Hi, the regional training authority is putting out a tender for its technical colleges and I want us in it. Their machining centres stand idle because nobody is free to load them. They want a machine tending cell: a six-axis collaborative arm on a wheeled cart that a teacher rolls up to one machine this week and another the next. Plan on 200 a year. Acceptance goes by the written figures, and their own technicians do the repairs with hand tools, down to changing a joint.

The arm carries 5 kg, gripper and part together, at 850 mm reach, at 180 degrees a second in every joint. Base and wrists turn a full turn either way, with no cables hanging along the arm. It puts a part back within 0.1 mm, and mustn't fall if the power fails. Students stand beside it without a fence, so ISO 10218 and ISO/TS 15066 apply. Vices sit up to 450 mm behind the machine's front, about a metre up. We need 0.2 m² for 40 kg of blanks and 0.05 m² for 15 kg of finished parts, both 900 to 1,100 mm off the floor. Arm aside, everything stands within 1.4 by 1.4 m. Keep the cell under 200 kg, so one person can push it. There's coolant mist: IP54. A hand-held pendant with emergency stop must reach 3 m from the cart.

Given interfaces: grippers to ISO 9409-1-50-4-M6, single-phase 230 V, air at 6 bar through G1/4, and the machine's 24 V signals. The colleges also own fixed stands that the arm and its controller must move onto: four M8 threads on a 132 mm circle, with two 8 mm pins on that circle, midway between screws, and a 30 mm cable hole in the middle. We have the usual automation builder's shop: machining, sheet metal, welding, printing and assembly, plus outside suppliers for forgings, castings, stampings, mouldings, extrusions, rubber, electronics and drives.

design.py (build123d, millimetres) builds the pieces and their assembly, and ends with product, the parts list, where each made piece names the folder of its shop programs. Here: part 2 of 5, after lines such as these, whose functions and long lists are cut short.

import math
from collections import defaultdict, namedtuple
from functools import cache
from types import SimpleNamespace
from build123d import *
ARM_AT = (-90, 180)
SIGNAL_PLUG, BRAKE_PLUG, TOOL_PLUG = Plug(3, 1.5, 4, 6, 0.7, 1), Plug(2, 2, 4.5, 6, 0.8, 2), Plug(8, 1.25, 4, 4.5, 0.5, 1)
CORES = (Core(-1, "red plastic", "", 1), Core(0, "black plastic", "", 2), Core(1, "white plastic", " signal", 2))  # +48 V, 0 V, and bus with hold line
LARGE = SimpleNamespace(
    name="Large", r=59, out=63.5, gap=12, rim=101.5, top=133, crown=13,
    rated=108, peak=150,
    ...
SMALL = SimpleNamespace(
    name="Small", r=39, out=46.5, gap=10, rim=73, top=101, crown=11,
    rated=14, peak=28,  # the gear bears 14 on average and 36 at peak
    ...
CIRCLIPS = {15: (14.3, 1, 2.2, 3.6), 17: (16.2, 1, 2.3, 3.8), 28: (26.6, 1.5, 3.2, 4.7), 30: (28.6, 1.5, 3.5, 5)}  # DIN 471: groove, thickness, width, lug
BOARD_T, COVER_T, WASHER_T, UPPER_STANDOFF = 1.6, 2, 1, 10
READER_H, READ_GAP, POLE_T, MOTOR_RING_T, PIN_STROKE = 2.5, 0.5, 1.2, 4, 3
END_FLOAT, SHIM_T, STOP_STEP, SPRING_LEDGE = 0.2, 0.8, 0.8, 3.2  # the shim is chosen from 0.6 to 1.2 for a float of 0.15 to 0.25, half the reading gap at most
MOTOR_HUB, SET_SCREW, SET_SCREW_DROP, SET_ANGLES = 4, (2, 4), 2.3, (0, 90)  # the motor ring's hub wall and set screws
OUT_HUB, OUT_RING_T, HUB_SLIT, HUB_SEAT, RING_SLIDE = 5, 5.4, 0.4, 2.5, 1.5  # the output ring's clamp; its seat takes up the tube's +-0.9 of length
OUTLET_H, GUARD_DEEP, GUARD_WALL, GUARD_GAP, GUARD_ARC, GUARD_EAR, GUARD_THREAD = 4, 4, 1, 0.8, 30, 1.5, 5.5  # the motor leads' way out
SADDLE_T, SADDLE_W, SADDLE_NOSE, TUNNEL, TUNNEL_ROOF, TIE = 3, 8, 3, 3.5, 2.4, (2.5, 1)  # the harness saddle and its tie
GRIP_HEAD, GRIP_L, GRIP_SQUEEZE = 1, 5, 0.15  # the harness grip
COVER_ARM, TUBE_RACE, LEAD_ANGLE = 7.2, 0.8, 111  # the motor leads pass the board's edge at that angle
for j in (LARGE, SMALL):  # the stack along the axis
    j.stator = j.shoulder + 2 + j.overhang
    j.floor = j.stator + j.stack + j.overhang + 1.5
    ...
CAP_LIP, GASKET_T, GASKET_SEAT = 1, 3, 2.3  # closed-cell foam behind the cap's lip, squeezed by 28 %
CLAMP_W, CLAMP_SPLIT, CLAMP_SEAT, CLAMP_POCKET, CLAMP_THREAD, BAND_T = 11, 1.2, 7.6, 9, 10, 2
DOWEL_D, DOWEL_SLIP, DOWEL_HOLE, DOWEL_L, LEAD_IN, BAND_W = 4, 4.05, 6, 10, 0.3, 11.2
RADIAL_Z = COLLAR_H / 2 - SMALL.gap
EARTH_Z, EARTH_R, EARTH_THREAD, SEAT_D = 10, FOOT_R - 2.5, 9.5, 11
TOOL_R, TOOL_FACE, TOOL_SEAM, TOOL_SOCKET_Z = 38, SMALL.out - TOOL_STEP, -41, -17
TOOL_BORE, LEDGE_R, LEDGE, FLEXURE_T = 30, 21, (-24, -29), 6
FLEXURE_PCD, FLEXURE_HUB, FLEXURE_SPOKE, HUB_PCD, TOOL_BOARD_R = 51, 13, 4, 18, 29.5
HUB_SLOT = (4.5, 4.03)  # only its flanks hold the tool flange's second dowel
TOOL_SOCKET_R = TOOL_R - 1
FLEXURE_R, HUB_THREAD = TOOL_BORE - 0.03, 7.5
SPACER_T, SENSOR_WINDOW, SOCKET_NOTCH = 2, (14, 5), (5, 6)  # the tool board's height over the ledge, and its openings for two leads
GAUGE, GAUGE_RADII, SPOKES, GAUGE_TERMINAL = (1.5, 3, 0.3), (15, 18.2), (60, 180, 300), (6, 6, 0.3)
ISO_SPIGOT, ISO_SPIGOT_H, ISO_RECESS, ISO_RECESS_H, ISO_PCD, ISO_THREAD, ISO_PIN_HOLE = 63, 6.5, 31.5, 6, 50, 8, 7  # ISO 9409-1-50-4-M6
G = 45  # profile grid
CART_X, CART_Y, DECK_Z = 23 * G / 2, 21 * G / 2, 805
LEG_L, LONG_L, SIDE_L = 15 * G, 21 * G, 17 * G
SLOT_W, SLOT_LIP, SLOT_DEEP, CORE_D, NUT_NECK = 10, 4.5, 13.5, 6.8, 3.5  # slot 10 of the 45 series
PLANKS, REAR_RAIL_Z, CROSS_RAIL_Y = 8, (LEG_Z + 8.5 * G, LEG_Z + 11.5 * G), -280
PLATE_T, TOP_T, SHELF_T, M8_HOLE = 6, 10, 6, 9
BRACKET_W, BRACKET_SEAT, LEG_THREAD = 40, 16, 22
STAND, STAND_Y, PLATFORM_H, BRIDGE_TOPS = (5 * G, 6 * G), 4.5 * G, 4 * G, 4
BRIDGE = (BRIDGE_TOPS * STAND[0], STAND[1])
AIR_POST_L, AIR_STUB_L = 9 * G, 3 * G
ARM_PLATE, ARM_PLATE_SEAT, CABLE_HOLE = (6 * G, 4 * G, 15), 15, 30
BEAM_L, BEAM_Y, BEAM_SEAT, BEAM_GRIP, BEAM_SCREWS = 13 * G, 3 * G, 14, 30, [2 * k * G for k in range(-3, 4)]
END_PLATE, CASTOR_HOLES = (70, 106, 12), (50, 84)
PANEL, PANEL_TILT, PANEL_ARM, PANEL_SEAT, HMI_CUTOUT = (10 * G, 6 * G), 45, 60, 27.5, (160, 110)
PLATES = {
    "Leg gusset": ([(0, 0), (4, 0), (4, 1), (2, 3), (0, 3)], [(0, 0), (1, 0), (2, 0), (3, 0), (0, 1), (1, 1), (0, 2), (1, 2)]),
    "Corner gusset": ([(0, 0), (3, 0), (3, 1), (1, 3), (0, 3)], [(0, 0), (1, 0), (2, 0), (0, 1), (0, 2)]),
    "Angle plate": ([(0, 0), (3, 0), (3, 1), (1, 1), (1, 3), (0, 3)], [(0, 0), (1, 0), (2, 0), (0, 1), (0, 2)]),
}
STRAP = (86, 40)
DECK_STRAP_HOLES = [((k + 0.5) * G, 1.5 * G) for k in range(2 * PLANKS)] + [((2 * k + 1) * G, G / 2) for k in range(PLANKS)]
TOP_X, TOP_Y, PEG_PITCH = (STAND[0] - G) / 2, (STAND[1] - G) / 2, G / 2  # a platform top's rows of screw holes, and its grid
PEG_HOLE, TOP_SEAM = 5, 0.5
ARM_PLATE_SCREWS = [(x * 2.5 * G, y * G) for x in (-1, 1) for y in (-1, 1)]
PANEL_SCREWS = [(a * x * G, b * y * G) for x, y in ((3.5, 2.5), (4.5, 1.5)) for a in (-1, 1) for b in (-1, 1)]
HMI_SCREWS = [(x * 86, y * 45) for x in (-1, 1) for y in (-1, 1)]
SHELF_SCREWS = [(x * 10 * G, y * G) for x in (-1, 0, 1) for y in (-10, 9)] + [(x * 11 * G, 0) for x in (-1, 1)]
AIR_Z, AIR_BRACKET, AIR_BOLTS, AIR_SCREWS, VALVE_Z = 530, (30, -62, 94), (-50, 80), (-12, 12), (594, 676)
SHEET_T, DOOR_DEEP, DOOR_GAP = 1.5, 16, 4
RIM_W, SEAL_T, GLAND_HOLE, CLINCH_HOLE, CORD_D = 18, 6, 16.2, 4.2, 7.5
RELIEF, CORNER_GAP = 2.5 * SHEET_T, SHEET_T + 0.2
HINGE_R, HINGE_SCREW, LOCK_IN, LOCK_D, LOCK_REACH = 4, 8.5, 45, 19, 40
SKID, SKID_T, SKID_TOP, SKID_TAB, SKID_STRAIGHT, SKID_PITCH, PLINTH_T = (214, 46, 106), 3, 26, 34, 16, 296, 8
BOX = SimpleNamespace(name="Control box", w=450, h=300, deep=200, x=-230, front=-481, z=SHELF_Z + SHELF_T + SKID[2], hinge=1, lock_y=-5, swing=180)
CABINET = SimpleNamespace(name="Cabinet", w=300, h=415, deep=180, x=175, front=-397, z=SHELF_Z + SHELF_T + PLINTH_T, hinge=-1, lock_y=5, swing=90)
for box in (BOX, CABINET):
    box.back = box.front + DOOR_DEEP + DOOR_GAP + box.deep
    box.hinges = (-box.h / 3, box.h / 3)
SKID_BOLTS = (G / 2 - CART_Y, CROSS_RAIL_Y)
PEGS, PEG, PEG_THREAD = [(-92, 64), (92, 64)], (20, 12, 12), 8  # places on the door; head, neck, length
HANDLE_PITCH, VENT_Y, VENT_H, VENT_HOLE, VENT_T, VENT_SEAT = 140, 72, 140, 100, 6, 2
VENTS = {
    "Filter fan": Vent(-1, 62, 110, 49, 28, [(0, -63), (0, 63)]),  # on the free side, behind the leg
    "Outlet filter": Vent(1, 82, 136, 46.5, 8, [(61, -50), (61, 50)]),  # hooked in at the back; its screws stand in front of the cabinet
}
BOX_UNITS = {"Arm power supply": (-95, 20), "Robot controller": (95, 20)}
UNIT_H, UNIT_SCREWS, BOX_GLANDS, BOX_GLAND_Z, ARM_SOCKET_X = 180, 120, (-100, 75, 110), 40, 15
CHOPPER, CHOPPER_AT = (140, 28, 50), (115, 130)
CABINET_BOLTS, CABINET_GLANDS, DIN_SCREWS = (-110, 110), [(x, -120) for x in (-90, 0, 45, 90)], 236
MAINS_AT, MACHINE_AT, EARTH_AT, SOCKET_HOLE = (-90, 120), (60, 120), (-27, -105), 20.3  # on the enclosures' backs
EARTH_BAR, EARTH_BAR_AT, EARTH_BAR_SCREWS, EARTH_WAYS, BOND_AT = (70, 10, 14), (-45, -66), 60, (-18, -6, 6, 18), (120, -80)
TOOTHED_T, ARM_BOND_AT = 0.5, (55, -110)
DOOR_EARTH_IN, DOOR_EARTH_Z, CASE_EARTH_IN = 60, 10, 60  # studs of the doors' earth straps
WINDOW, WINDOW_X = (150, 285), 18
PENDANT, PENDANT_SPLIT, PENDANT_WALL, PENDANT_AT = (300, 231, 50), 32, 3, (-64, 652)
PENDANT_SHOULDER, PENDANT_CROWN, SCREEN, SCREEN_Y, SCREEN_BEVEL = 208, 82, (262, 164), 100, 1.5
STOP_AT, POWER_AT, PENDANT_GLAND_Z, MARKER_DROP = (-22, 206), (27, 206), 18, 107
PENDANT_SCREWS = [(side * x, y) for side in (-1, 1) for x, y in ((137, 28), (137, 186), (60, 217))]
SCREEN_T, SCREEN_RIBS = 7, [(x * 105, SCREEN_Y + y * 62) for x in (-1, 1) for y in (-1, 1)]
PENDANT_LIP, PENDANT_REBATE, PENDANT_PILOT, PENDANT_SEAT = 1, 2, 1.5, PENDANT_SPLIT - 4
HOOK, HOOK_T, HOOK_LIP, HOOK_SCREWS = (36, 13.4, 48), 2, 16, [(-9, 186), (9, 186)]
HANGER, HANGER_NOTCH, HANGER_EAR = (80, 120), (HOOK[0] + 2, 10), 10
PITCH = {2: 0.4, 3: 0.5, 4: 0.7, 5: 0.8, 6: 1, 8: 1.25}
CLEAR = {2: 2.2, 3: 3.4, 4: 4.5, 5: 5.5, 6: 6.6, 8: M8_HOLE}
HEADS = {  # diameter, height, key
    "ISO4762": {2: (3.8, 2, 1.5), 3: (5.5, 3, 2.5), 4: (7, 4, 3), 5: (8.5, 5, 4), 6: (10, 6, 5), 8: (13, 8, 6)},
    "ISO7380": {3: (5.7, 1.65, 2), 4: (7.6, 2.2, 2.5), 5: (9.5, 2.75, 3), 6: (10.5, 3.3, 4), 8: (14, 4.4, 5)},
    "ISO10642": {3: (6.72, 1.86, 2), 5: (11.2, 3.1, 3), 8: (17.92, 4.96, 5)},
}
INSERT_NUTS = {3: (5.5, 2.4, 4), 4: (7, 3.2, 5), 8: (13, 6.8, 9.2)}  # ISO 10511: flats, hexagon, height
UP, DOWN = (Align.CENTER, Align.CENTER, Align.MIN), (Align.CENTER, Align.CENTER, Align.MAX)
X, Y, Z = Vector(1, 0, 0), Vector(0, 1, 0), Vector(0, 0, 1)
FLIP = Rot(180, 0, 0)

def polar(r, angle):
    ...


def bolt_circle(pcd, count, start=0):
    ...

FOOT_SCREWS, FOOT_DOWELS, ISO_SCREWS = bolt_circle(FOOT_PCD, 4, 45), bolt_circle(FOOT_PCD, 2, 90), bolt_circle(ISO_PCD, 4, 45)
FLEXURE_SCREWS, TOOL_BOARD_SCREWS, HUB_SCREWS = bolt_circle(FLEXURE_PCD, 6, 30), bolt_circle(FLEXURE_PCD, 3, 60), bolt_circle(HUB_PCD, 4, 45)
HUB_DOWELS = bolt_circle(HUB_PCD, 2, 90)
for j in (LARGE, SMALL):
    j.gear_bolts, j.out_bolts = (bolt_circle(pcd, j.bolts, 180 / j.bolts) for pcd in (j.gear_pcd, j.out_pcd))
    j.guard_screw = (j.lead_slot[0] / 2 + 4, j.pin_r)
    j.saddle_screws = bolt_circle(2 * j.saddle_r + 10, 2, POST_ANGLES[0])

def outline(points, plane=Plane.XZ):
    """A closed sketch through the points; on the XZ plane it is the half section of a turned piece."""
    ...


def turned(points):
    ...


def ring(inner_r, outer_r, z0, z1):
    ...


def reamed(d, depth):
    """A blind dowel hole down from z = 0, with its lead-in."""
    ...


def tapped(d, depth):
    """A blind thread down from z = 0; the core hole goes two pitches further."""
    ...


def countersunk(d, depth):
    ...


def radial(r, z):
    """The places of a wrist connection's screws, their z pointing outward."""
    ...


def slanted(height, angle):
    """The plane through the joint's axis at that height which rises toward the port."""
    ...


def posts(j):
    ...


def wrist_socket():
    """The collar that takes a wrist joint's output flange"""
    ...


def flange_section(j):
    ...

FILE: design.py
def harness_saddle(j):
    """From the cover plate's top at z = 0. Its rounded nose stands still in the turning tube's mouth, 0.4 clear, and the wires are tied onto its tongue.
    They are laid in through a slit, after their plugs have passed the tube."""
    nose, room = j.tube_bore - 0.4, j.tube_end + 1 - j.cover - COVER_T
    with BuildPart() as saddle:
        with BuildSketch():
            Circle(j.saddle_r)
            SlotCenterPoint((0, 0), j.saddle_screws[0], COVER_ARM - 0.2)
            with Locations(*j.saddle_screws):
                Circle(CLEAR[3] / 2, mode=Mode.SUBTRACT)
            with Locations((0, 0.2 - j.saddle_r)):  # room for the tie
                Rectangle(SADDLE_W + 2 * TIE[1] + 1, 2 * TUNNEL, align=(Align.CENTER, Align.MAX), mode=Mode.SUBTRACT)
        extrude(amount=SADDLE_T)
        Cylinder(j.tube_bearing[1] / 2 + 0.2, room, align=UP, mode=Mode.SUBTRACT)  # centred on the bearing
        with Locations((0, 0, room)):
            Cylinder(nose, 1 + SADDLE_NOSE, align=DOWN)
        Cylinder(nose - 0.9, 20, mode=Mode.SUBTRACT)
        fillet(saddle.edges().group_by(Axis.Z)[-1].sort_by_distance((0, 0, SADDLE_T))[0], 1.7)
        with Locations((0, 1 - j.saddle_r)):
            Box(SADDLE_W, TUNNEL + 2.2, j.saddle, align=(Align.CENTER, Align.MAX, Align.MIN))
        fillet(saddle.edges().group_by(Axis.Z)[-1], 0.8)
        with Locations((0, -j.saddle_r)):
            Box(SADDLE_W, TUNNEL, j.saddle - TUNNEL_ROOF, align=(Align.CENTER, Align.MAX, Align.MIN), mode=Mode.SUBTRACT)
        Box(j.wire + 0.2, j.saddle_r, 20, align=(Align.CENTER, Align.MIN, Align.CENTER), mode=Mode.SUBTRACT)
    return saddle.part


def make_large_harness_saddle():
    return harness_saddle(LARGE)


def make_small_harness_saddle():
    return harness_saddle(SMALL)


def sockets(j):
    """The plugs, all on top of a drive board: piece, size, x, y and turn"""
    link, edge = j.link_plug, j.board_flat - 1.5
    return {"shaft": (j.name + " link plug", link, -link.pitch - 2, -j.pin_r - 1, 0), "port": (j.name + " port plug", link, edge - link.width / 2, -link.pitch - 6, 90),
            "motor": (j.name + " motor plug", j.motor_plug, 0, j.pin_r + 1, 0), "brake": ("Brake plug", BRAKE_PLUG, -j.pin_r, j.solenoid_d / 2 + 6, 0),
            "shaft signal": ("Signal plug", SIGNAL_PLUG, 4.5, -j.pin_r - 1, 0), "port signal": ("Port signal plug", SIGNAL_PLUG, edge - SIGNAL_PLUG.width / 2, 8, 90)}


def readers(j):
    """The encoders' read heads on a drive board: x, and 1 above or -1 below. Two opposite heads cancel the output ring's run-out"""
    return [(j.ring_r - 3, -1), (j.ring_r - 3, 1), (3 - j.ring_r, 1)]


def drive_board(j):
    with BuildPart() as board:
        with BuildSketch():
            Circle(j.board_r)
            split(bisect_by=Plane.YZ.offset(j.board_flat), keep=Keep.BOTTOM)
            Circle(j.tube[0] / 2 + 1, mode=Mode.SUBTRACT)
            with Locations((-j.pin_r, 0)):
                Circle(j.solenoid_d / 2 + 0.5, mode=Mode.SUBTRACT)
            with Locations(*posts(j)):
                Circle(1.6, mode=Mode.SUBTRACT)
            with Locations(polar(j.board_r, LEAD_ANGLE)):  # the motor leads lie in this notch
                SlotCenterToCenter(2 * (j.board_r - j.lead_r + j.lead), 2 * j.lead, rotation=LEAD_ANGLE, mode=Mode.SUBTRACT)
            for _, plug, x, y, turn in sockets(j).values():
                with Locations(Pos(x, y) * Rot(0, 0, turn)), GridLocations(plug.pitch, 1, plug.poles, 1):
                    Circle(plug.hole / 2, mode=Mode.SUBTRACT)
        extrude(amount=BOARD_T)
    return board.part


def make_large_drive_board():
    return drive_board(LARGE)


def make_small_drive_board():
    return drive_board(SMALL)


# ================================================================ arm: tool mount
def tool_housing_section():
    socket = wrist_socket()
    outer = [(TOOL_R - 0.4, TOOL_SEAM), (TOOL_R, TOOL_SEAM + 0.4), (TOOL_R, -SMALL.gap), socket[4], socket[3]]
    inner = [(TOOL_BORE + 0.6, TOOL_SEAM), (TOOL_BORE, TOOL_SEAM + 1.2), (TOOL_BORE, LEDGE[1]), (LEDGE_R, LEDGE[1]), (LEDGE_R, LEDGE[0]), (TOOL_BORE, LEDGE[0]),
             (TOOL_BORE, -SMALL.gap), *socket[:3]]
    return outer, inner


def make_tool_housing():
    outer, inner = tool_housing_section()
    with BuildPart() as case:
        revolve(outline(outer + inner[::-1]), Axis.Z)
        with Locations(*[(x, y, LEDGE[0]) for x, y in FLEXURE_SCREWS + TOOL_BOARD_SCREWS]):
            Cylinder(1.5, LEDGE[0] - LEDGE[1], align=DOWN, mode=Mode.SUBTRACT)
        with Locations(*radial(SMALL.r - BAND_T, RADIAL_Z)):
            add(countersunk(3, 5), mode=Mode.SUBTRACT)
        with Locations(Pos(TOOL_SOCKET_R, 0, TOOL_SOCKET_Z) * Rot(0, 90, 0)):  # M8 x 1 tool socket
            Cylinder(SEAT_D / 2, 2, align=UP, mode=Mode.SUBTRACT)
            Cylinder(4, 9, align=DOWN, mode=Mode.SUBTRACT)
    return case.part


def make_sensor_flexure():
    """Three spokes carry the tool flange. Each bends in an S, so the gauges at its two ends make a half bridge: one on top and
    one on a flank, six in all for six loads. 50 N along the axis gives 15 microstrain and 3.5 mV; 28 N m about it 140 MPa"""
    with BuildPart() as flexure:
        Cylinder(FLEXURE_R, FLEXURE_T, align=UP)
        chamfer(flexure.edges().filter_by(GeomType.CIRCLE), 0.4)
        with BuildSketch() as windows:
            Circle(LEDGE_R)
            Circle(FLEXURE_HUB, mode=Mode.SUBTRACT)
            with PolarLocations(LEDGE_R, len(SPOKES), SPOKES[0]):
                Rectangle(LEDGE_R, FLEXURE_SPOKE, mode=Mode.SUBTRACT)
            fillet(windows.vertices(), 1.6)
        extrude(amount=FLEXURE_T, mode=Mode.SUBTRACT)
        with Locations(*[Pos(x, y) * FLIP for x, y in FLEXURE_SCREWS]):
            add(countersunk(3, FLEXURE_T), mode=Mode.SUBTRACT)
        with Locations(*HUB_SCREWS):
            Cylinder(CLEAR[4] / 2, FLEXURE_T, align=UP, mode=Mode.SUBTRACT)
        with Locations(Pos(HUB_DOWELS[0]) * FLIP):  # a hole and a slot take the tool flange's two dowels
            add(reamed(DOWEL_D, FLEXURE_T + 1), mode=Mode.SUBTRACT)
        with BuildSketch():
            with Locations(HUB_DOWELS[1]):
                SlotOverall(*HUB_SLOT, rotation=90)
        extrude(amount=FLEXURE_T, mode=Mode.SUBTRACT)
        chamfer(flexure.edges(Select.LAST).group_by(Axis.Z)[0], LEAD_IN)
    return flexure.part


O_RING_GROOVE = (TOOL_BORE - 1.2, TOOL_SEAM + 2, TOOL_SEAM + 4)  # for a 1.5 cord


def tool_flange_section():
    back, plug, spigot, brim = LEDGE[1] - FLEXURE_T, TOOL_BORE - 0.25, ISO_SPIGOT / 2 - 0.01, TOOL_FACE + ISO_SPIGOT_H
    outer = [(spigot - 0.5, TOOL_FACE), (spigot, TOOL_FACE + 0.5), (spigot, brim), (TOOL_R - 1, brim), (TOOL_R, brim + 1), (TOOL_R, TOOL_SEAM - 0.5), (plug, TOOL_SEAM - 0.5),
             (plug, back - 1), (plug - 0.5, back - 0.5), (FLEXURE_HUB, back - 0.5), (FLEXURE_HUB, back)]
    return outer, [(ISO_RECESS / 2 + 0.4, TOOL_FACE), (ISO_RECESS / 2, TOOL_FACE + 0.4), (ISO_RECESS / 2, TOOL_FACE + ISO_RECESS_H), (0, TOOL_FACE + ISO_RECESS_H), (0, back)]


def make_tool_flange():
    """Tool face to ISO 9409-1-50-4-M6."""
    outer, inner = tool_flange_section()
    with BuildPart() as flange:
        revolve(outline(outer + inner[::-1]), Axis.Z)
        add(ring(O_RING_GROOVE[0], TOOL_BORE, *O_RING_GROOVE[1:]), mode=Mode.SUBTRACT)
        with Locations(*[Pos(x, y, TOOL_FACE) * FLIP for x, y in ISO_SCREWS]):
            add(tapped(6, ISO_THREAD), mode=Mode.SUBTRACT)
        with Locations(Pos(ISO_PCD / 2, 0, TOOL_FACE) * FLIP):
            add(reamed(6, ISO_PIN_HOLE), mode=Mode.SUBTRACT)
        with Locations(*[(x, y, outer[-1][1]) for x, y in HUB_SCREWS]):
            add(tapped(4, HUB_THREAD), mode=Mode.SUBTRACT)
        with Locations(*[(x, y, outer[-1][1]) for x, y in HUB_DOWELS]):  # two dowels centre and clock it: 1.6 kN and 78 MPa each at 28 N m
            add(reamed(DOWEL_D, DOWEL_HOLE), mode=Mode.SUBTRACT)
    return flange.part


TOOL_SOCKETS = {  # all with side entry: piece, size, x, y and turn
    "port": ("Small port plug", SMALL.link_plug, 0, 22, -90), "port signal": ("Port signal plug", SIGNAL_PLUG, 0, 13.5, -90),
    "tool": ("Tool plug", TOOL_PLUG, 14.5, -13, 180), "sensor": ("Tool plug", TOOL_PLUG, 0, -13, 180),
}


def make_tool_board():
    """The sensor's plug passes its window, and its notch passes the tool socket's lead."""
    with BuildPart() as board:
        with BuildSketch():
            Circle(TOOL_BOARD_R)
            SlotOverall(*SENSOR_WINDOW, mode=Mode.SUBTRACT)
            with Locations((TOOL_BOARD_R, 0)):
                SlotOverall(2 * SOCKET_NOTCH[0], SOCKET_NOTCH[1], mode=Mode.SUBTRACT)
        extrude(amount=BOARD_T)
        with PolarLocations(FLEXURE_PCD / 2, 3, 60):
            Cylinder(1.6, BOARD_T, align=UP, mode=Mode.SUBTRACT)
        for _, plug, x, y, turn in TOOL_SOCKETS.values():
            with Locations(Pos(x, y) * Rot(0, 0, turn)), GridLocations(plug.pitch, 1, plug.poles, 1):
                Cylinder(plug.hole / 2, BOARD_T, align=UP, mode=Mode.SUBTRACT)
    return board.part


# ================================================================ arm: bought units, in the module's frame
def make_flexspline(j):
    """Hat type: its brim is bolted to the housing. The teeth aren't drawn."""
    r, brim, back = j.pitch_r - 0.1, j.spline_r + 1.5, j.race[1] + j.hat
    with BuildPart() as hat:
        revolve(outline([(r, j.spline[0] + 1.5), (r, j.spline[1] + 1), (r - 0.3, j.spline[1] + 1.5), (r - 0.3, j.race[1] + 0.5), (brim, j.race[1] + 0.5), (brim, j.race[1]),
                         (j.gear_r - 0.01, j.race[1]), (j.gear_r - 0.01, back), (brim, back), (brim, j.race[1] + 1.1), (r - 0.8, j.race[1] + 1.1), (r - 0.8, j.spline[0] + 1.5)]), Axis.Z)
        with Locations(*j.gear_bolts):
            Cylinder(CLEAR[j.bolt] / 2, back, align=UP, mode=Mode.SUBTRACT)
    return hat.part


def make_circular_spline(j):
    with BuildPart() as spline:
        add(ring(j.pitch_r, j.spline_r, *j.spline))
        Cylinder(j.pitch_r + 1, j.spline[0] + 1.3, align=UP, mode=Mode.SUBTRACT)
        with Locations(*j.out_bolts):
            Cylinder(CLEAR[j.bolt] / 2, j.spline[1], align=UP, mode=Mode.SUBTRACT)
    return spline.part


def make_wave_generator(j):
    """Cam and thin ball bearing, with a D-bore."""
    r, hub, z0, z1 = j.pitch_r - 1, j.nose / 2 + 3.5, j.spline[0] + 1.7, j.spline[1] + 1.5
    ball = 0.11 * j.pitch_r
    with BuildPart() as cam:
        revolve(outline([(0, j.cam_hub[0]), (0.8 * r, j.cam_hub[0]), (0.8 * r, z0), (r, z0), (r, z1), (r - 0.8, z1), (r - 0.8, z1 - 0.5), (r - ball, z1 - 0.5), (r - ball, z1),
                         (hub, z1), (hub, j.cam_hub[1]), (0, j.cam_hub[1])]), Axis.Z)
        with BuildSketch():
            Circle(j.nose / 2)
            split(bisect_by=Plane.YZ.offset(j.nose / 2 - j.flat + 0.02), keep=Keep.BOTTOM)
        extrude(amount=j.cam_hub[1], mode=Mode.SUBTRACT)
        with Locations((0, 0, j.cam_hub[1])):
            Cylinder(j.nose / 2, 1.5, align=DOWN, mode=Mode.SUBTRACT)
    return cam.part


def raceway(j, play=0):
    r, mid, roller = j.spline_r + 0.5 + play, sum(j.race) / 2, (j.race[1] - j.race[0]) / 6
    return [(r, mid - roller), (r + roller, mid), (r, mid + roller)]


def out_thread(j):
    return j.head_z + j.out_screw + 1.5


def make_roller_inner_ring(j):
    bore, r = j.pitch_r + 0.7, j.spline_r + 0.5
    with BuildPart() as inner:
        revolve(outline([(bore, j.spline[1]), (r, j.spline[1]), *raceway(j), (r, j.race[1] - 0.5), (bore, j.race[1] - 0.5)]), Axis.Z)
        with Locations(*j.out_bolts):
            Cylinder(j.bolt / 2, out_thread(j), align=UP, mode=Mode.SUBTRACT)
    return inner.part


def make_roller_outer_ring(j):
    race = raceway(j, 0.06)
    with BuildPart() as outer:
        revolve(outline([(j.gear_r - 0.01, j.race[0]), (race[0][0], j.race[0]), *race, (race[0][0], j.race[1]), (j.gear_r - 0.01, j.race[1])]), Axis.Z)
        with Locations(*j.gear_bolts):
            Cylinder(CLEAR[j.bolt] / 2, j.race[1], align=UP, mode=Mode.SUBTRACT)
    return outer.part


def make_stator(j):
    with BuildPart() as stack:
        add(ring(j.gap_r, j.motor_r, j.stator, j.stator + j.stack))
        with PolarLocations(j.gap_r, 18):
            Box(2.4, 1.2, j.rear, align=UP, mode=Mode.SUBTRACT)
    return stack.part


def make_end_winding(j):
    inner, outer = j.gap_r + 1.3, j.motor_r - j.stator_rim
    with BuildPart() as coils:
        revolve(outline([(inner, 0), (outer, 0), (outer, j.overhang - 1.3), (outer - 1.3, j.overhang), (inner + 1.3, j.overhang), (inner, j.overhang - 1.3)]), Axis.Z)
        with Locations((0, 0, 1)), PolarLocations(outer, 18):
            Box(20, 1, j.overhang, align=UP, mode=Mode.SUBTRACT)
    return coils.part


def make_lead_outlet(j):
    """The potted boss on the rear winding. It enters the housing's slot with 0.2 of play at each end."""
    with BuildPart() as outlet:
        with BuildSketch(Plane.XY.offset(j.stator + j.stack + j.overhang)):
            with Locations((0, j.pin_r)):
                SlotOverall(j.lead_slot[0] - 0.4, j.lead_slot[1] - 1.5)
        extrude(amount=OUTLET_H)
        chamfer(outlet.edges().group_by(Axis.Z)[-1], 0.5)
    return outlet.part


def make_rotor(j):
    with BuildPart() as rotor:
        add(ring(j.rotor_bore / 2, j.gap_r - 0.6, j.stator - 2, j.stator + j.stack + 2))
        with PolarLocations(j.gap_r, 20):  # between the magnets
            Box(5, 0.5, j.rear, align=UP, mode=Mode.SUBTRACT)
    return rotor.part


def ball_track(r, width, deep):
    return [(r, width / 2 - 1.2), (r - deep, width / 2 - 0.8), (r - deep, width / 2 + 0.8), (r, width / 2 + 1.2)]


def make_bearing_inner_ring(size, race=1.5):
    bore, w = size[0] / 2, size[2]
    return turned([(bore, 0), (bore + race, 0), *ball_track(bore + race, w, race / 2), (bore + race, w), (bore, w)])


def make_bearing_outer_ring(size, race=1.5):
    shield, land, r, w = size[0] / 2 + race + 0.05, size[1] / 2 - race - 0.1, size[1] / 2, size[2]
    return turned([(shield, 0.3), (land, 0.3), (land, 0), (r, 0), (r, w), (land, w), (land, w - 0.3), (shield, w - 0.3), *ball_track(shield, w, race / 2)[::-1]])


def make_shaft_seal(size):
    bore, r, w = size[0] / 2, size[1] / 2 + 0.05, size[2]
    return turned([(r, 0), (r, w), (bore + 0.8, w), (bore - 0.05, 0.8), (bore + 0.4, 0.2), (bore + 1, 0.2), (bore + 1.5, w - 1), (r - 1, w - 1), (r - 1, 0)])


def make_wave_spring(outer_r, size):
    """Two turns of three and a half waves, crest on crest, at its fitted height."""
    wave, top, steps = size.fitted / 2 - size.thickness - 0.01, size.fitted - size.thickness, 6
    levels = [0, wave] * 3 + [0] + [top, top - wave] * 3 + [top]
    heights = [(a + b) / 2 + polar((a - b) / 2, 180 * k / steps)[0] for a, b in zip(levels, levels[1:]) for k in range(steps)] + [top]
    rims = [Edge.make_spline([(*polar(r, 360 * k / 7 / steps), z) for k, z in enumerate(heights)], parameters=list(range(len(heights)))) for r in (outer_r - size.width, outer_r)]
    with BuildPart() as spring:
        extrude(Face.make_surface_from_curves(*rims), amount=size.thickness, dir=Z)
    return spring.part


def make_preload_spring(j):
    return make_wave_spring(j.bearing[1] / 2 - STOP_STEP - 0.2, j.preload)


def shim_bore(j):
    return j.bearing[0] + 3.5


def make_bearing_shim(j):
    """It takes the spring's force to the outer ring, and meets the housing's step when a collision drives the shaft back."""
    return ring(shim_bore(j) / 2, j.bearing[1] / 2 - 0.05, 0, SHIM_T)


def make_brake_spring(j):
    return make_wave_spring(j.star[0] - 1, j.clutch)


def make_friction_washer(j):
    """Its D-bore keys it to the shaft."""
    with BuildPart() as washer:
        Cylinder(j.star[0] - 0.5, WASHER_T, align=UP)
        with BuildSketch():
            Circle(j.bearing[0] / 2 + 0.06)
            split(bisect_by=Plane.YZ.offset(j.bearing[0] / 2 - j.flat + 0.05), keep=Keep.BOTTOM)
        extrude(amount=WASHER_T, mode=Mode.SUBTRACT)
    return washer.part


def make_support_washer(j):
    return ring(j.bearing[0] / 2 + 0.06, math.floor(j.star[0]), 0, WASHER_T)


def make_circlip(d):
    groove, thickness, width, lug = CIRCLIPS[d]
    with BuildPart() as clip:
        with BuildSketch():
            with Locations((0, 0.2 * width)):
                Circle(groove / 2 + 0.8 * width)
            eyes = [polar(groove / 2 + lug / 2, -90 + side * 400 / d) for side in (-1, 1)]
            with Locations(*eyes):
                Circle(lug / 2 - 0.1)
                Circle(0.85, mode=Mode.SUBTRACT)
            Circle(groove / 2, mode=Mode.SUBTRACT)
            Rectangle(3.5, d, align=(Align.CENTER, Align.MAX), mode=Mode.SUBTRACT)
        extrude(amount=-thickness)
    return clip.part


def set_spots(j):
    """Where the motor ring's set screws meet the shaft, the first on its flat; their z points outward."""
    return [Rot(0, 0, angle) * Pos(j.bearing[0] / 2 - (0.01 if angle else j.flat), 0, j.motor_ring - SET_SCREW_DROP) * Rot(0, 90, 0) for angle in SET_ANGLES]


def make_motor_encoder_ring(j):
    """It slides on the shaft. A gauge laid across the standoffs sets its height, and two set screws lock it."""
    bore, top = j.bearing[0] / 2, j.motor_ring
    hub, low = bore + MOTOR_HUB, top - MOTOR_RING_T
    with BuildPart() as carrier:
        revolve(outline([(bore, low), (hub, low), (hub, top - POLE_T), (j.ring_r, top - POLE_T), (j.ring_r, top), (bore, top)]), Axis.Z)
        with Locations(*set_spots(j)):
            Cylinder(SET_SCREW[0] / 2, 3 * MOTOR_HUB, mode=Mode.SUBTRACT)
    return carrier.part


def ring_screw_spot(j):
    """The seat of the output ring's clamp screw. The driver comes from -x, before the solenoid is in."""
    return Pos(-HUB_SEAT, -(j.tube_bearing[0] + OUT_HUB) / 2, j.out_ring + (POLE_T + HUB_SLIT + OUT_RING_T) / 2) * Rot(0, -90, 0)


def make_output_encoder_ring(j):
    """It slides on the cable tube, is laid on a 0.5 feeler over the read heads, and is clamped there by its slit collar.
    The screw takes 0.12 N m: 120 MPa of hoop stress in the tube, and no dent."""
    bore, z = j.tube_bearing[0] / 2, j.out_ring
    hub, collar_z, top = bore + OUT_HUB, z + POLE_T, z + OUT_RING_T
    with BuildPart() as carrier:
        revolve(outline([(bore, z), (j.ring_r, z), (j.ring_r, collar_z), (hub, collar_z), (hub, top), (bore, top)]), Axis.Z)
        with Locations((0, 0, collar_z)):
            for size in ((2 * hub + 2, hub + 1, HUB_SLIT), (2 * HUB_SLIT, hub + 1, OUT_RING_T)):
                Box(*size, align=(Align.CENTER, Align.MAX, Align.MIN), mode=Mode.SUBTRACT)
        with Locations(ring_screw_spot(j)):
            Cylinder(1, 2 * hub, align=DOWN, mode=Mode.SUBTRACT)
            Cylinder(CLEAR[2] / 2, HUB_SEAT, align=DOWN, mode=Mode.SUBTRACT)
        with Locations((-HUB_SEAT, -bore - 0.5, collar_z)):
            Box(hub, OUT_HUB, OUT_RING_T, align=(Align.MAX, Align.MAX, Align.MIN), mode=Mode.SUBTRACT)
    return carrier.part


def make_harness_tie(wire):
    """Closed round the saddle's tongue and three wires; z = 0 is the tongue's top."""
    (width, thickness), side, outer = TIE, SADDLE_W / 2, 1.5 * wire + 0.2
    half = [(side, -TUNNEL_ROOF), (max(side, outer), 0.7 * wire if outer > side else 0), (outer - 0.3 * wire, wire)]
    with BuildPart() as tie:
        with BuildSketch(Plane.XZ):
            loop = Polygon(*half, *[(-x, z) for x, z in half[::-1]], align=None)
            offset(amount=thickness)
            add(loop, mode=Mode.SUBTRACT)
        extrude(amount=width / 2, both=True)
        with Locations((half[1][0] + 0.1, -1.1, -TUNNEL_ROOF - thickness)):  # ratchet head
            Box(3.6, 4.7, 5, align=(Align.MIN, Align.CENTER, Align.MIN))
    return tie.part


def grip_seat(j):
    """The output flange's front face, and the radius and start of the narrowest bore behind it."""
    front = flange_section(j)[0][0][1]
    return (front, j.tube_bore, j.tube_z) if j is LARGE else (front, flange_section(j)[1][1][0], front)


def make_wire_grip(j, wire):
    """A slit rubber insert, drawn free. Pushed into the joint's output end, it closes on the three wires and turns them with the flange."""
    front, seat, start = grip_seat(j)
    r, end = seat + GRIP_SQUEEZE, start + GRIP_L
    with BuildPart() as grip:
        revolve(outline([(0, front - GRIP_HEAD), (seat + 3, front - GRIP_HEAD), (seat + 3, front), (r, front), (r, end - 0.6), (r - 0.5, end), (0, end)]), Axis.Z)
        with GridLocations(1, wire + 0.2, 1, len(CORES)):
            Cylinder(wire / 2, 30, mode=Mode.SUBTRACT)
            Box(seat + 4, 0.2, 30, align=(Align.MIN, Align.CENTER, Align.CENTER), mode=Mode.SUBTRACT)
    return grip.part


def block(x, y, z, edge=0.4):
    with BuildPart() as piece:
        Box(x, y, z, align=UP)
        chamfer(piece.edges().group_by(Axis.Z)[-1], edge)
    return piece.part


def make_encoder_reader():
    return block(5, 9, READER_H)


def make_plug(size):
    """A keyed board socket with its plug in."""
    pins, pitch, width, height = size[:4]
    with BuildPart() as plug:
        add(block(pins * pitch + 1.5, width - 1, height))
        Box(pins * pitch + 2.5, width, height - 2.5, align=UP)
        with Locations((pitch / 2, width / 2, 2)):  # latch and key
            Box(2, 1.6, height - 3, align=UP)
    return plug.part

def make_brake_solenoid(j):
    r, base, plunger = j.solenoid_d / 2, j.solenoid, j.pin[0] / 2 + 0.05
    return turned([(plunger, base), (r - 0.02, base), (r - 0.02, j.cover), (1.5, j.cover), (1.5, j.cover - 6.5), (0, j.cover - 6.5), (0, base + 8 + PIN_STROKE),
                   (r - 2.45, base + 8 + PIN_STROKE), (r - 2.45, base + 2), (plunger, base + 2)])


def make_brake_pin(j):
    """Drawn powered: the head is lifted clear of the star. The solenoid's spring drops it between the lugs."""
    stem, head, z = j.pin[0] / 2 - 0.04, j.pin[1] / 2, j.pin_head
    core, lift = j.solenoid_d / 2 - 2.5, z + 5.5 + PIN_STROKE
    return turned([(0, j.rear - 4), (stem - 0.4, j.rear - 4), (stem, j.rear - 3.6), (stem, z), (head, z), (head, z + 2.5), (stem, z + 2.5), (stem, lift), (core, lift),
                   (core, lift + 6), (0, lift + 6)])


def make_standoff(length):
    d, flats, stud, undercut = 3, 5.5, 6, 1.5 * PITCH[3]
    with BuildPart() as standoff:
        Cylinder(0.59 * flats, length, align=UP)
        chamfer(standoff.edges().filter_by(GeomType.CIRCLE), 0.08 * flats)
        with BuildSketch():
            RegularPolygon(flats / 2, 6, major_radius=False, rotation=30)
        extrude(amount=length, mode=Mode.INTERSECT)
        with Locations((0, 0, length)):
            Cylinder(d / 2, stud, align=DOWN, mode=Mode.SUBTRACT)
        Cylinder(d / 2 - 0.65 * PITCH[d], undercut, align=DOWN)
        with Locations((0, 0, -undercut)):
            Cylinder(d / 2, stud - undercut, align=DOWN)
        chamfer(standoff.edges().group_by(Axis.Z)[0], 0.6 * PITCH[d])
    return standoff.part


def make_base_connector():
    """M20 x 1.5 bulkhead socket with the arm cable's plug locked on: one in the foot, one in the open under the control box."""
    return turned([(0, 8), (10, 8), (10, 0), (13, 0), (13, -4), (10.5, -4), (10.5, -9), (12, -9), (12, -24), (10, -25), (10, -40), (7, -46), (0, -46)])


def make_tool_socket():
    with BuildPart() as socket:
        revolve(outline([(0, -7), (4, -7), (4, 0), (5, 0), (5, 2.5), (4, 2.5), (4, 8.5), (3, 8.5), (3, 7.5), (0, 7.5)]), Axis.Z)
        with Locations(*[(x, y, 4) for x, y in [(0, 0), *bolt_circle(3.8, 7)]]):
            Cylinder(0.45, 4, align=UP, mode=Mode.SUBTRACT)
    return socket.part


def make_strain_gauge():
    return block(*GAUGE, 0.1)


def make_gauge_terminal():
    return block(*GAUGE_TERMINAL, 0.1)


def make_board_spacer():
    return ring(1.6, 3, 0, SPACER_T)


def make_tool_o_ring():
    with BuildPart() as seal:
        Torus(O_RING_GROOVE[0] + 0.6, 0.75)
    return seal.part


# ================================================================ standard fasteners
def make_screw(standard, d, length):
    head, height, key = HEADS[standard][d]
    top = 0 if standard == "ISO10642" else height
    with BuildPart() as screw:
        with BuildSketch(Plane.XZ):
            with BuildLine():
                shank = [(0, top), (0, -length), (0.39 * d, -length), (d / 2, 0.11 * d - length)]
                if standard == "ISO4762":
                    Polyline(*shank, (d / 2, 0), (head / 2, 0), (head / 2, 0.9 * top), (0.45 * head, top), close=True)
                elif standard == "ISO10642":
                    Polyline(*shank, (d / 2, -height), (head / 2, 0), close=True)
                else:
                    Polyline((0.62 * key, top), *shank, (d / 2, 0), (head / 2, 0), (head / 2, 0.15 * top))
                    RadiusArc((0.62 * key, top), (head / 2, 0.15 * top), 0.6 * head)
            make_face()
        revolve(axis=Axis.Z)
        with BuildSketch(Plane.XY.offset(top)):
            RegularPolygon(key / 2, 6, major_radius=False)
        extrude(amount=-0.6 * height, mode=Mode.SUBTRACT)
    return screw.part


def make_set_screw(d, length):
    with BuildPart() as screw:
        revolve(outline([(0, 0), (d / 2, 0), (d / 2, 0.12 * d - length), (0.38 * d, -length), (0, -length)]), Axis.Z)
        with BuildSketch():
            RegularPolygon(0.225 * d, 6, major_radius=False)
        extrude(amount=-0.4 * length, mode=Mode.SUBTRACT)
    return screw.part


def make_tapping_screw(length):
    with BuildPart() as screw:
        revolve(outline([(0, -length), (0.3, -length), (1.45, 2.3 - length), (1.45, 0), (2.75, 0), (2.75, 1.4), (1.8, 2.4), (0, 2.4)]), Axis.Z)
        with Locations((0, 0, 2.4)):
            Box(3, 0.6, 2.6, mode=Mode.SUBTRACT)
            Box(0.6, 3, 2.6, mode=Mode.SUBTRACT)
    return screw.part


def make_nut(d, flats, height):
    with BuildPart() as nut:
        with BuildSketch():
            RegularPolygon(flats / 2, 6, major_radius=False)
            Circle(d / 2, mode=Mode.SUBTRACT)
        extrude(amount=height)
    return nut.part


def make_insert_nut(d):
    flats, height, overall = INSERT_NUTS[d]
    with BuildPart() as nut:
        add(make_nut(d, flats, height))
        add(turned([(d / 2, height), (0.47 * flats, height), (0.4 * flats, overall), (d / 2, overall)]))
    return nut.part


def make_clinch_nut():
    return turned([(1.5, -0.9), (CLINCH_HOLE / 2, -0.9), (CLINCH_HOLE / 2, 0), (3.15, 0), (3.15, 1.5), (1.5, 1.5)])


def make_dowel(d, length):
    return turned([(0, 0), (0.4 * d, 0), (d / 2, 0.1 * d), (d / 2, length - 0.1 * d), (0.4 * d, length), (0, length)])


def make_wide_washer():
    return ring(4.2, 12, 0, 2)


def make_toothed_washer():
    return ring(2.15, 4, 0, TOOTHED_T)


def make_slot_nut():
    """On its side it passes the slot's mouth. Its leaf spring bears on the slot's floor and keeps it where it is put."""
    half, floor = [(4.6, NUT_NECK), (4.85, 0), (7.5, 0), (7.5, -2), (4.6, -6)], SLOT_LIP - SLOT_DEEP
    with BuildPart() as nut:
        extrude(outline(half + [(-y, z) for y, z in half[::-1]], Plane.YZ), 10, both=True)
        extrude(outline([(5, -6), (5.6, -6), (10, floor), (9.4, floor)]), 2, both=True)
        Cylinder(4, 20, mode=Mode.SUBTRACT)
    return nut.part


# ================================================================ cart: profiles
def profile_section(cells):
    """Outline, voids and core holes of the T-slot profile, 45 x 45 or 90 x 45."""
    reach = (cells - 1) * G / 2
    cores = sorted({(-reach, 0), (reach, 0)})
    half = [(SLOT_W / 2 + 1.5, 0), (SLOT_W / 2, 1.5), (SLOT_W / 2, SLOT_LIP), (10.3, SLOT_LIP), (10.3, 10), (6.8, SLOT_DEEP)]
    slot = [(-u, v) for u, v in half] + half[::-1]
    corner = [(u + G / 2 - 2, 2 - v) for u, v in (polar(2, a) for a in (90, 60, 30, 0))]
    rim, voids = [], []
    for side in range(4):
        c, s = (round(v) for v in polar(1, 90 * side))
        along, out = ([x for x, _ in cores], G / 2) if side % 2 == 0 else ([0], G / 2 + reach)
        on_side = lambda points, shift: [((u + shift) * c - (v - out) * s, (u + shift) * s + (v - out) * c) for u, v in points]
        rim += [p for shift in along for p in on_side(slot, shift)] + on_side(corner, along[-1])
        voids.append(on_side([(12.5, 2.2), (20.3, 2.2), (20.3, 10), (12.5, 10)], along[-1]))
    if cells == 2:
        wall = [(10, -20.3), (10, -11.6), (14.5, -7), (14.5, 7), (10, 11.6), (10, 20.3)]
        voids.append(wall + [(-x, -y) for x, y in wall])
    return rim, voids, cores


def profile(cells, length):
    """A length along z about its middle, the wide side along x."""
    rim, voids, cores = profile_section(cells)
    with BuildPart() as bar:
        with BuildSketch():
            Polygon(*rim, align=None)
            for void in voids:
                Polygon(*void, align=None, mode=Mode.SUBTRACT)
            with Locations(*cores):
                Circle(CORE_D / 2, mode=Mode.SUBTRACT)
        extrude(amount=length / 2, both=True)
    return bar.part


PROFILES = {  # cells and length
    "Leg": (2, LEG_L), "Long rail": (1, LONG_L), "Side rail": (1, SIDE_L), "Plank": (2, LONG_L), "Arm plank": (2, LONG_L),
    "Bridge post": (2, PLATFORM_H - G), "Bridge rail": (1, BRIDGE[0] - 2 * G), "Bridge end": (1, BRIDGE[1]), "Short rail": (1, PLATFORM_H),
    "Panel rail": (1, PANEL[0]), "Panel arm": (1, 2 * PANEL_ARM), "Air post": (1, AIR_POST_L), "Air stub": (1, AIR_STUB_L), "Deck beam": (2, BEAM_L),
}


def make_leg():
    with BuildPart() as leg:
        add(profile(*PROFILES["Leg"]))
        with Locations((-G / 2, 0, -LEG_L / 2), (G / 2, 0, -LEG_L / 2)):  # cores tapped M8
            Cylinder(4, LEG_THREAD, align=UP, mode=Mode.SUBTRACT)
    return leg.part


def make_arm_plank():
    with BuildPart() as plank:
        add(profile(*PROFILES["Arm plank"]))
        with Locations(Pos(G / 2, 0, ARM_AT[0]) * Rot(90, 0, 0)):  # way of the arm cable
            Cylinder(CABLE_HOLE / 2, G, mode=Mode.SUBTRACT)
    return plank.part


def make_deck_beam():
    """Two stand on edge under the arm plate's screws and tie seven planks together"""
    with BuildPart() as beam:
        add(profile(*PROFILES["Deck beam"]))
        with Locations(*[Pos(BEAM_GRIP - G, 0, z) * Rot(0, 90, 0) for z in BEAM_SCREWS]):
            Cylinder(BEAM_SEAT / 2, 2 * G, align=UP, mode=Mode.SUBTRACT)
            Cylinder(M8_HOLE / 2, G, align=DOWN, mode=Mode.SUBTRACT)
    return beam.part


def make_panel_arm():
    with BuildPart() as arm:
        with Locations((0, 0, PANEL_ARM)):
            add(profile(*PROFILES["Panel arm"]))
        split(bisect_by=slanted(PANEL_ARM, PANEL_TILT), keep=Keep.BOTTOM)
    return arm.part


def make_long_rail():
    return profile(*PROFILES["Long rail"])


def make_side_rail():
    return profile(*PROFILES["Side rail"])


def make_plank():
    return profile(*PROFILES["Plank"])


def make_bridge_post():
    return profile(*PROFILES["Bridge post"])


def make_bridge_rail():
    return profile(*PROFILES["Bridge rail"])


def make_bridge_end():
    return profile(*PROFILES["Bridge end"])


def make_short_rail():
    return profile(*PROFILES["Short rail"])


def make_panel_rail():
    return profile(*PROFILES["Panel rail"])


def make_air_post():
    return profile(*PROFILES["Air post"])


def make_air_stub():
    return profile(*PROFILES["Air stub"])


BRACKET = [(0, 0), (G, 0), (G, PLATE_T), (PLATE_T, G), (0, G)]


def make_corner_bracket():
    with BuildPart() as bracket:
        extrude(outline(BRACKET), BRACKET_W / 2, both=True)
        with Locations(Pos(G / 2, 0, PLATE_T), Pos(PLATE_T, 0, G / 2) * Rot(0, 90, 0)):
            Cylinder(BRACKET_SEAT / 2, G, align=UP, mode=Mode.SUBTRACT)
            Cylinder(M8_HOLE / 2, G, mode=Mode.SUBTRACT)
    return bracket.part


# ================================================================ cart: plates
def plate(corners, thickness, holes=(), radius=4):
    with BuildPart() as piece:
        with BuildSketch() as flat:
            Polygon(*corners, align=None)
            fillet(flat.vertices(), radius)
            for x, y, d in holes:
                with Locations((x, y)):
                    Circle(d / 2, mode=Mode.SUBTRACT)
        extrude(amount=thickness)
    return piece.part


def rectangle(w, h):
    return [(-w / 2, -h / 2), (w / 2, -h / 2), (w / 2, h / 2), (-w / 2, h / 2)]


def sized(places, d=M8_HOLE):
    return [(x, y, d) for x, y in places]


def grid_holes(name):
    return [((x + 0.5) * G, (y + 0.5) * G) for x, y in PLATES[name][1]]


def joining_plate(name):
    return plate([(x * G, y * G) for x, y in PLATES[name][0]], PLATE_T, sized(grid_holes(name)))


def make_leg_gusset():
    return joining_plate("Leg gusset")


def make_corner_gusset():
    return joining_plate("Corner gusset")


def make_angle_plate():
    return joining_plate("Angle plate")


STRAP_HOLES = [(-G / 2, 0), (G / 2, 0)]


def make_strap():
    return plate(rectangle(*STRAP), PLATE_T, sized(STRAP_HOLES), 5)


def make_deck_strap():
    """It ties the planks to a side rail from below"""
    return plate([(0, 0), (2 * PLANKS * G, 0), (2 * PLANKS * G, 2 * G), (0, 2 * G)], PLATE_T, sized(DECK_STRAP_HOLES))


def make_air_bracket():
    w, low, high = AIR_BRACKET
    with BuildPart() as bracket:
        add(plate([(-w / 2, low), (w / 2, low), (w / 2, high), (-w / 2, high)], PLATE_T, sized((0, y) for y in AIR_BOLTS)))
        with Locations(*[Pos(0, y) * FLIP for y in AIR_SCREWS]):
            add(countersunk(5, PLATE_T), mode=Mode.SUBTRACT)
    return bracket.part


def make_pendant_hanger():
    """The pendant's hook drops into the notch between two ears."""
    (w, h), notch, deep = HANGER, HANGER_NOTCH[0] / 2, HANGER_NOTCH[1]
    side = [(w / 2, -20), (w / 2, 20), (notch + HANGER_EAR, h - 20), (notch, h - 20), (notch, h - 20 - deep)]
    return plate(side + [(-x, y) for x, y in side[::-1]], PLATE_T, sized(STRAP_HOLES), 1)


TOP_HOLES = (rectangle(2 * TOP_X, 2 * TOP_Y) + [(k * PEG_PITCH, side * TOP_Y) for side in (-1, 1) for k in (-1, 0, 1)]
             + [(side * TOP_X, k * PEG_PITCH) for side in (-1, 1) for k in (-1, 0, 1)])


def peg_holes():
    """Two grids, one in the gaps of the other, for the pegs that place blanks and trays."""
    columns, rows = round(2 * TOP_X / PEG_PITCH), round(2 * TOP_Y / PEG_PITCH)
    spots = [(at.position.X, at.position.Y) for more in (1, 0) for at in GridLocations(PEG_PITCH, PEG_PITCH, columns + more, rows + more).local_locations]
    return [p for p in spots if all(math.dist(p, screw) > 1 for screw in TOP_HOLES)]


def top_plate(size, thickness, screws, holes, d):
    with BuildPart() as top:
        add(plate(rectangle(*size), thickness, sized(holes, d)))
        with Locations(*[(x, y, thickness) for x, y in screws]):
            add(countersunk(8, thickness), mode=Mode.SUBTRACT)
    return top.part


def make_platform_top():
    """Four lie side by side on the long platform, and one on the stand."""
    return top_plate((STAND[0] - TOP_SEAM, STAND[1]), TOP_T, TOP_HOLES, peg_holes(), PEG_HOLE)


END_PLATE_SCREWS = [(0, -G / 2), (0, G / 2)]


def make_leg_end_plate():
    return top_plate(END_PLATE[:2], END_PLATE[2], END_PLATE_SCREWS, rectangle(*CASTOR_HOLES), 6)


def make_arm_plate():
    with BuildPart() as base:
        add(plate(rectangle(*ARM_PLATE[:2]), ARM_PLATE[2], [(0, 0, CABLE_HOLE), *sized(ARM_PLATE_SCREWS), *sized(FOOT_SCREWS + FOOT_DOWELS, 8)], 8))
        with Locations(*[(x, y, PLATE_T) for x, y in ARM_PLATE_SCREWS]):
            Cylinder(ARM_PLATE_SEAT / 2, ARM_PLATE[2], align=UP, mode=Mode.SUBTRACT)
    return base.part


SHELF_BOLTS = [(BOX.x + side * SKID_PITCH / 2, y) for side in (-1, 1) for y in SKID_BOLTS] + [(CABINET.x + x, CROSS_RAIL_Y) for x in CABINET_BOLTS]


def make_shelf():
    x, y = CART_X - G - 2, CART_Y - 2 * G - 2
    side = [(x, 1 - CART_Y), (x, -y), (CART_X - 1, -y), (CART_X - 1, y), (x, y), (x, CART_Y - G)]
    return plate(side + [(-u, v) for u, v in side[::-1]], SHELF_T, sized(SHELF_SCREWS + SHELF_BOLTS, 10), 3)


def make_panel_plate():
    with BuildPart() as panel:
        add(plate(rectangle(*PANEL), SHELF_T, sized(PANEL_SCREWS, 10) + sized(HMI_SCREWS, 5), 2))
        with BuildSketch():
            RectangleRounded(*HMI_CUTOUT, 3)
        extrude(amount=SHELF_T, mode=Mode.SUBTRACT)
    return panel.part


# ================================================================ enclosures
def folded(points, thickness, radius, plane=Plane.XZ):
    """The section of a strip bent square at each inner point; the metal lies left of the line."""
    line = [Vector(p) for p in points]
    lefts = [Z.cross(b - a).normalized() * thickness for a, b in zip(line, line[1:])]
    inner = [p + a + b for p, a, b in zip(line, [Vector(), *lefts], [*lefts, Vector()])]
    with BuildSketch(plane) as section:
        Polygon(*line, *inner[::-1], align=None)
        for corners, r in ((line, radius + thickness), (inner, radius)):
            fillet([v for v in section.vertices() if any((Vector(v) - p).length < 0.01 for p in corners[1:-1])], r)
    return section.sketch


def tray(box, deep, holes, wall_holes):
    """A base with four folded walls; corner seams and reliefs are welded shut, the beads not drawn, simplified
    A wall hole is the way its wall faces, its place along it and above the base, its width and its length."""
    with BuildPart() as pan:
        for across, along, plane in ((box.w, box.h, Plane.XZ), (box.h, box.w, Plane.YZ)):
            extrude(folded([(-across / 2, deep), (-across / 2, 0), (across / 2, 0), (across / 2, deep)], SHEET_T, SHEET_T, plane), along / 2 - RELIEF, both=True)
            with BuildSketch(plane):  # the walls meet at the corners
                with Locations((0, (deep + RELIEF) / 2)), GridLocations(across - SHEET_T, 1, 2, 1):
                    Rectangle(SHEET_T, deep - RELIEF)
            extrude(amount=along / 2 - CORNER_GAP, both=True)
        for x, y, d in holes:
            with Locations((x, y)):
                Cylinder(d / 2, SHEET_T, align=UP, mode=Mode.SUBTRACT)
        for way, along, z, d, length in wall_holes:
            run = Y if way.X else X
            with BuildSketch(Plane(Vector(way.X * box.w / 2, way.Y * box.h / 2, z) + run * along, x_dir=run, z_dir=-way)):
                SlotOverall(length, d) if length > d else Circle(d / 2)
            extrude(amount=SHEET_T, mode=Mode.SUBTRACT)
    return pan.part


def case_holes(box):
    """Holes in the back and in the walls of an enclosure."""
    walls = [(X * box.hinge, y - 10 * box.hinge, box.deep + DOOR_GAP / 2 - HINGE_SCREW, CLINCH_HOLE, 0) for y in box.hinges]
    walls.append((Y, box.hinge * (box.w / 2 - DOOR_EARTH_IN), box.deep - CASE_EARTH_IN, CLEAR[4], 0))
    if box is CABINET:
        walls += [(-Y, x, box.back - CROSS_RAIL_Y, M8_HOLE, 0) for x in CABINET_BOLTS]
        earths = [EARTH_AT, BOND_AT, *[(EARTH_BAR_AT[0] + side * EARTH_BAR_SCREWS / 2, EARTH_BAR_AT[1]) for side in (-1, 1)]]
        return sized(CABINET_GLANDS, GLAND_HOLE) + sized([MAINS_AT, MACHINE_AT], SOCKET_HOLE) + sized(earths, CLEAR[4]) + sized(bolt_circle(DIN_SCREWS, 2), CLEAR[3]), walls
    walls += [(-Y, side * SKID_PITCH / 2, box.back - y, M8_HOLE, 0) for side in (-1, 1) for y in SKID_BOLTS]
    walls += [(-Y, x, BOX_GLAND_Z, GLAND_HOLE, 0) for x in BOX_GLANDS] + [(Y, side * HANDLE_PITCH / 2, box.deep / 2, CLEAR[6], 0) for side in (-1, 1)]
    walls.append((-Y, ARM_SOCKET_X, BOX_GLAND_Z, SOCKET_HOLE, 0))
    for vent in VENTS.values():
        walls += [(X * vent.side, VENT_Y, vent.z, VENT_HOLE, 0)] + [(X * vent.side, VENT_Y + up, vent.z + on, CLINCH_HOLE, 0) for on, up in vent.screws]
    chopper = [(CHOPPER_AT[0] + side * UNIT_SCREWS / 2, CHOPPER_AT[1]) for side in (-1, 1)]
    return sized([EARTH_AT, ARM_BOND_AT, *chopper] + [(x, y + side * UNIT_SCREWS / 2) for x, y in BOX_UNITS.values() for side in (-1, 1)], CLEAR[4]), walls


def door_holes(box):
    pegs = sized(PEGS, CLEAR[4]) if box is BOX else []
    walls = [(X * -box.hinge, y + 10 * box.hinge, DOOR_DEEP + DOOR_GAP / 2 - HINGE_SCREW, CLINCH_HOLE, 0) for y in box.hinges]
    walls.append((Y, -box.hinge * (box.w / 2 - DOOR_EARTH_IN), DOOR_EARTH_Z, CLEAR[4], 0))
    return [(box.hinge * (box.w / 2 - LOCK_IN), box.lock_y, LOCK_D + 0.3), *pegs], walls


def case_rim(box):
    """Welded onto the walls' edges: the seal sticks on its front, the lock's cam draws on its back"""
    with BuildPart() as rim:
        with BuildSketch():
            RectangleRounded(box.w, box.h, 2)
            RectangleRounded(box.w - 2 * RIM_W, box.h - 2 * RIM_W, 4, mode=Mode.SUBTRACT)
        extrude(amount=SHEET_T)
    return rim.part


def make_control_box_rim():
    return case_rim(BOX)


def make_cabinet_rim():
    return case_rim(CABINET)


def make_control_box_case():
    return tray(BOX, BOX.deep - SHEET_T, *case_holes(BOX))


def make_control_box_door():
    return tray(BOX, DOOR_DEEP, *door_holes(BOX))


def make_cabinet_case():
    return tray(CABINET, CABINET.deep - SHEET_T, *case_holes(CABINET))


def make_cabinet_door():
    with BuildPart() as door:
        add(tray(CABINET, DOOR_DEEP, *door_holes(CABINET)))
        with BuildSketch():
            with Locations((WINDOW_X, 0)):
                RectangleRounded(*WINDOW, 4)
        extrude(amount=SHEET_T, mode=Mode.SUBTRACT)
    return door.part


def make_cabinet_window():
    return plate(rectangle(WINDOW[0] + 20, WINDOW[1] + 20), 3)


def make_cabinet_plinth():
    """It lifts the door clear of the shelf's screws"""
    return plate(rectangle(CABINET.w - 20, CABINET.deep - 30), PLINTH_T, sized(((x, 0) for x in CABINET_BOLTS), 10))


def skid_waist(z):
    """Half the width of a skid's upright, which tapers between its bends."""
    return (SKID[1] + (SKID_TOP - SKID[1]) * min(max((z - SKID_STRAIGHT) / (SKID[2] - 2 * SKID_STRAIGHT), 0), 1)) / 2


def make_box_skid():
    end, high = SKID[0] / 2, SKID[2]
    side = [(skid_waist(z), z) for z in (0, SKID_STRAIGHT, high - SKID_STRAIGHT, high)]
    with BuildPart() as skid:
        extrude(folded([(SKID_TAB - end, high), (-end, high), (-end, 0), (end, 0), (end, high), (end - SKID_TAB, high)], SKID_T, SKID_T), SKID[1], both=True)
        extrude(outline(side + [(-y, z) for y, z in side[::-1]], Plane.YZ), SKID[0], both=True, mode=Mode.INTERSECT)
        with GridLocations(SKID_BOLTS[1] - SKID_BOLTS[0], 1, 2, 1):
            Cylinder(M8_HOLE / 2, high, align=UP, mode=Mode.SUBTRACT)
    return skid.part


def peg_section():
    head, neck, length = PEG[0] / 2, PEG[1] / 2, PEG[2]
    return [(neck - 0.3, 0), (neck, 0.3), (neck, length - 6), (head, length - 4), (head, length - 2), (head - 2, length)]


def make_door_peg():
    with BuildPart() as peg:
        revolve(outline([(0, 0), *peg_section(), (0, PEG[2])]), Axis.Z)
        with Locations(FLIP):
            add(tapped(4, PEG_THREAD), mode=Mode.SUBTRACT)
    return peg.part


# ================================================================ pendant
def pendant_outline(inset=0, z=PENDANT_SPLIT):
    w, h, _ = PENDANT
    side = [(w / 2 - inset, inset), (w / 2 - inset, PENDANT_SHOULDER - 0.7 * inset), (PENDANT_CROWN - 0.15 * inset, h - inset)]
    with BuildSketch(Plane.XY.offset(z)) as face:
        Polygon(*side, *[(-x, y) for x, y in side[::-1]], align=None)
        fillet(face.vertices().group_by(Axis.Y)[-1], 80 - inset)
        fillet([v for v in face.vertices() if abs(v.X) > w / 2 - inset - 0.1], 16 - inset)
    return face.sketch


def pendant_half(closed, inset=0):
    """The drafted body from the parting to its closed side; with an inset, the room in it."""
    with BuildPart() as body:
        extrude(pendant_outline(inset), abs(closed - PENDANT_SPLIT) - inset, taper=1.5)
        fillet(body.edges().group_by(Axis.Z)[-1], 6.5 - inset)
        if closed < PENDANT_SPLIT:
            mirror(about=Plane.XY.offset(PENDANT_SPLIT), mode=Mode.REPLACE)
    return body.part


def pendant_bosses():
    """The front's screw bosses; their ends enter the back's posts and locate the shells"""
    low, floor, high = PENDANT_SPLIT - PENDANT_PILOT, PENDANT[2] - PENDANT_WALL, PENDANT[2] - 1.5
    boss = turned([(1.2, low), (2.8, low), (3.1, low + 0.4), (3.4, high), (0, high), (0, floor), (1.04, floor)])
    return [Pos(at) * boss for at in PENDANT_SCREWS]


def screen_bevel():
    with BuildPart() as bevel:
        with BuildSketch(Plane.XY.offset(PENDANT[2])):
            with Locations((0, SCREEN_Y)):
                RectangleRounded(SCREEN[0] + 1 + 2 * SCREEN_BEVEL, SCREEN[1] + 1 + 2 * SCREEN_BEVEL, 1 + SCREEN_BEVEL)
        extrude(amount=-SCREEN_BEVEL, taper=45)
    return bevel.part


def make_pendant_front():
    with BuildPart() as shell:
        add(pendant_half(PENDANT[2]))
        add(pendant_half(PENDANT[2], PENDANT_WALL), mode=Mode.SUBTRACT)
        add(pendant_bosses())
        add(screen_bevel(), mode=Mode.SUBTRACT)
        with BuildSketch(Plane.XY.offset(PENDANT[2])):
            with Locations((0, SCREEN_Y)):
                RectangleRounded(SCREEN[0] + 1, SCREEN[1] + 1, 1)
            for at, d in ((STOP_AT, 22.5), (POWER_AT, 16.4)):
                with Locations(at):
                    Circle(d / 2)
        extrude(amount=-PENDANT_WALL, mode=Mode.SUBTRACT)
    return shell.part


def pendant_posts():
    """The back's bosses for the shell's screws and the hook's, and the ribs that the screen rests on"""
    post, boss = turned([(0, 1.5), (5.3, 1.5), (4.8, PENDANT_SPLIT), (0, PENDANT_SPLIT)]), turned([(0, 1.5), (3.4, 1.5), (3.1, 13), (0, 13)])
    with BuildPart() as rib:
        for size in ((12, 2), (2, 12)):
            with BuildSketch(Plane.XY.offset(1.5)):
                Rectangle(*size)
            extrude(amount=PENDANT[2] - PENDANT_WALL - SCREEN_T - 1.5, taper=0.6)
    return [Pos(at) * piece for piece, places in ((post, PENDANT_SCREWS), (boss, HOOK_SCREWS), (rib.part, SCREEN_RIBS)) for at in places]


def pendant_rebate():
    """The gasket's seat inside the back's rim"""
    with BuildPart() as rebate:
        extrude(pendant_outline(PENDANT_LIP), -PENDANT_REBATE)
    return rebate.part


def make_pendant_gasket():
    """Closed-cell foam, drawn free; the front shell squeezes it by a third"""
    with BuildPart() as seal:
        extrude(pendant_outline(PENDANT_LIP + 0.1, 0), GASKET_T)
        extrude(pendant_outline(PENDANT_WALL + 1, 0), GASKET_T, mode=Mode.SUBTRACT)
    return seal.part


def pendant_sockets():
    return [Pos(at) * ring(0, 3.25, PENDANT_SPLIT - PENDANT_PILOT, PENDANT_SPLIT) for at in PENDANT_SCREWS]


def pendant_wells():
    socket = PENDANT_SPLIT - PENDANT_PILOT
    well = turned([(0, 0), (3.5, 0), (3, PENDANT_SEAT), (1.7, PENDANT_SEAT), (1.7, socket), (0, socket)])
    return [Pos(at) * well for at in PENDANT_SCREWS] + [Pos(at) * turned([(0, 0), (1.17, 0), (1.05, 13), (0, 13)]) for at in HOOK_SCREWS]


PENDANT_GLAND = Pos(0, (PENDANT_SPLIT - PENDANT_GLAND_Z) * math.tan(math.radians(1.5)), PENDANT_GLAND_Z) * Rot(91.5, 0, 0)


def make_pendant_back():
    with BuildPart() as shell:
        add(pendant_half(0))
        add([pendant_half(0, PENDANT_WALL), pendant_rebate()], mode=Mode.SUBTRACT)
        add(pendant_posts())
        add(pendant_wells() + pendant_sockets(), mode=Mode.SUBTRACT)
        with Locations(PENDANT_GLAND):
            Cylinder(GLAND_HOLE / 2, 8, mode=Mode.SUBTRACT, rotation=(-1.5, 0, 0))
    return shell.part
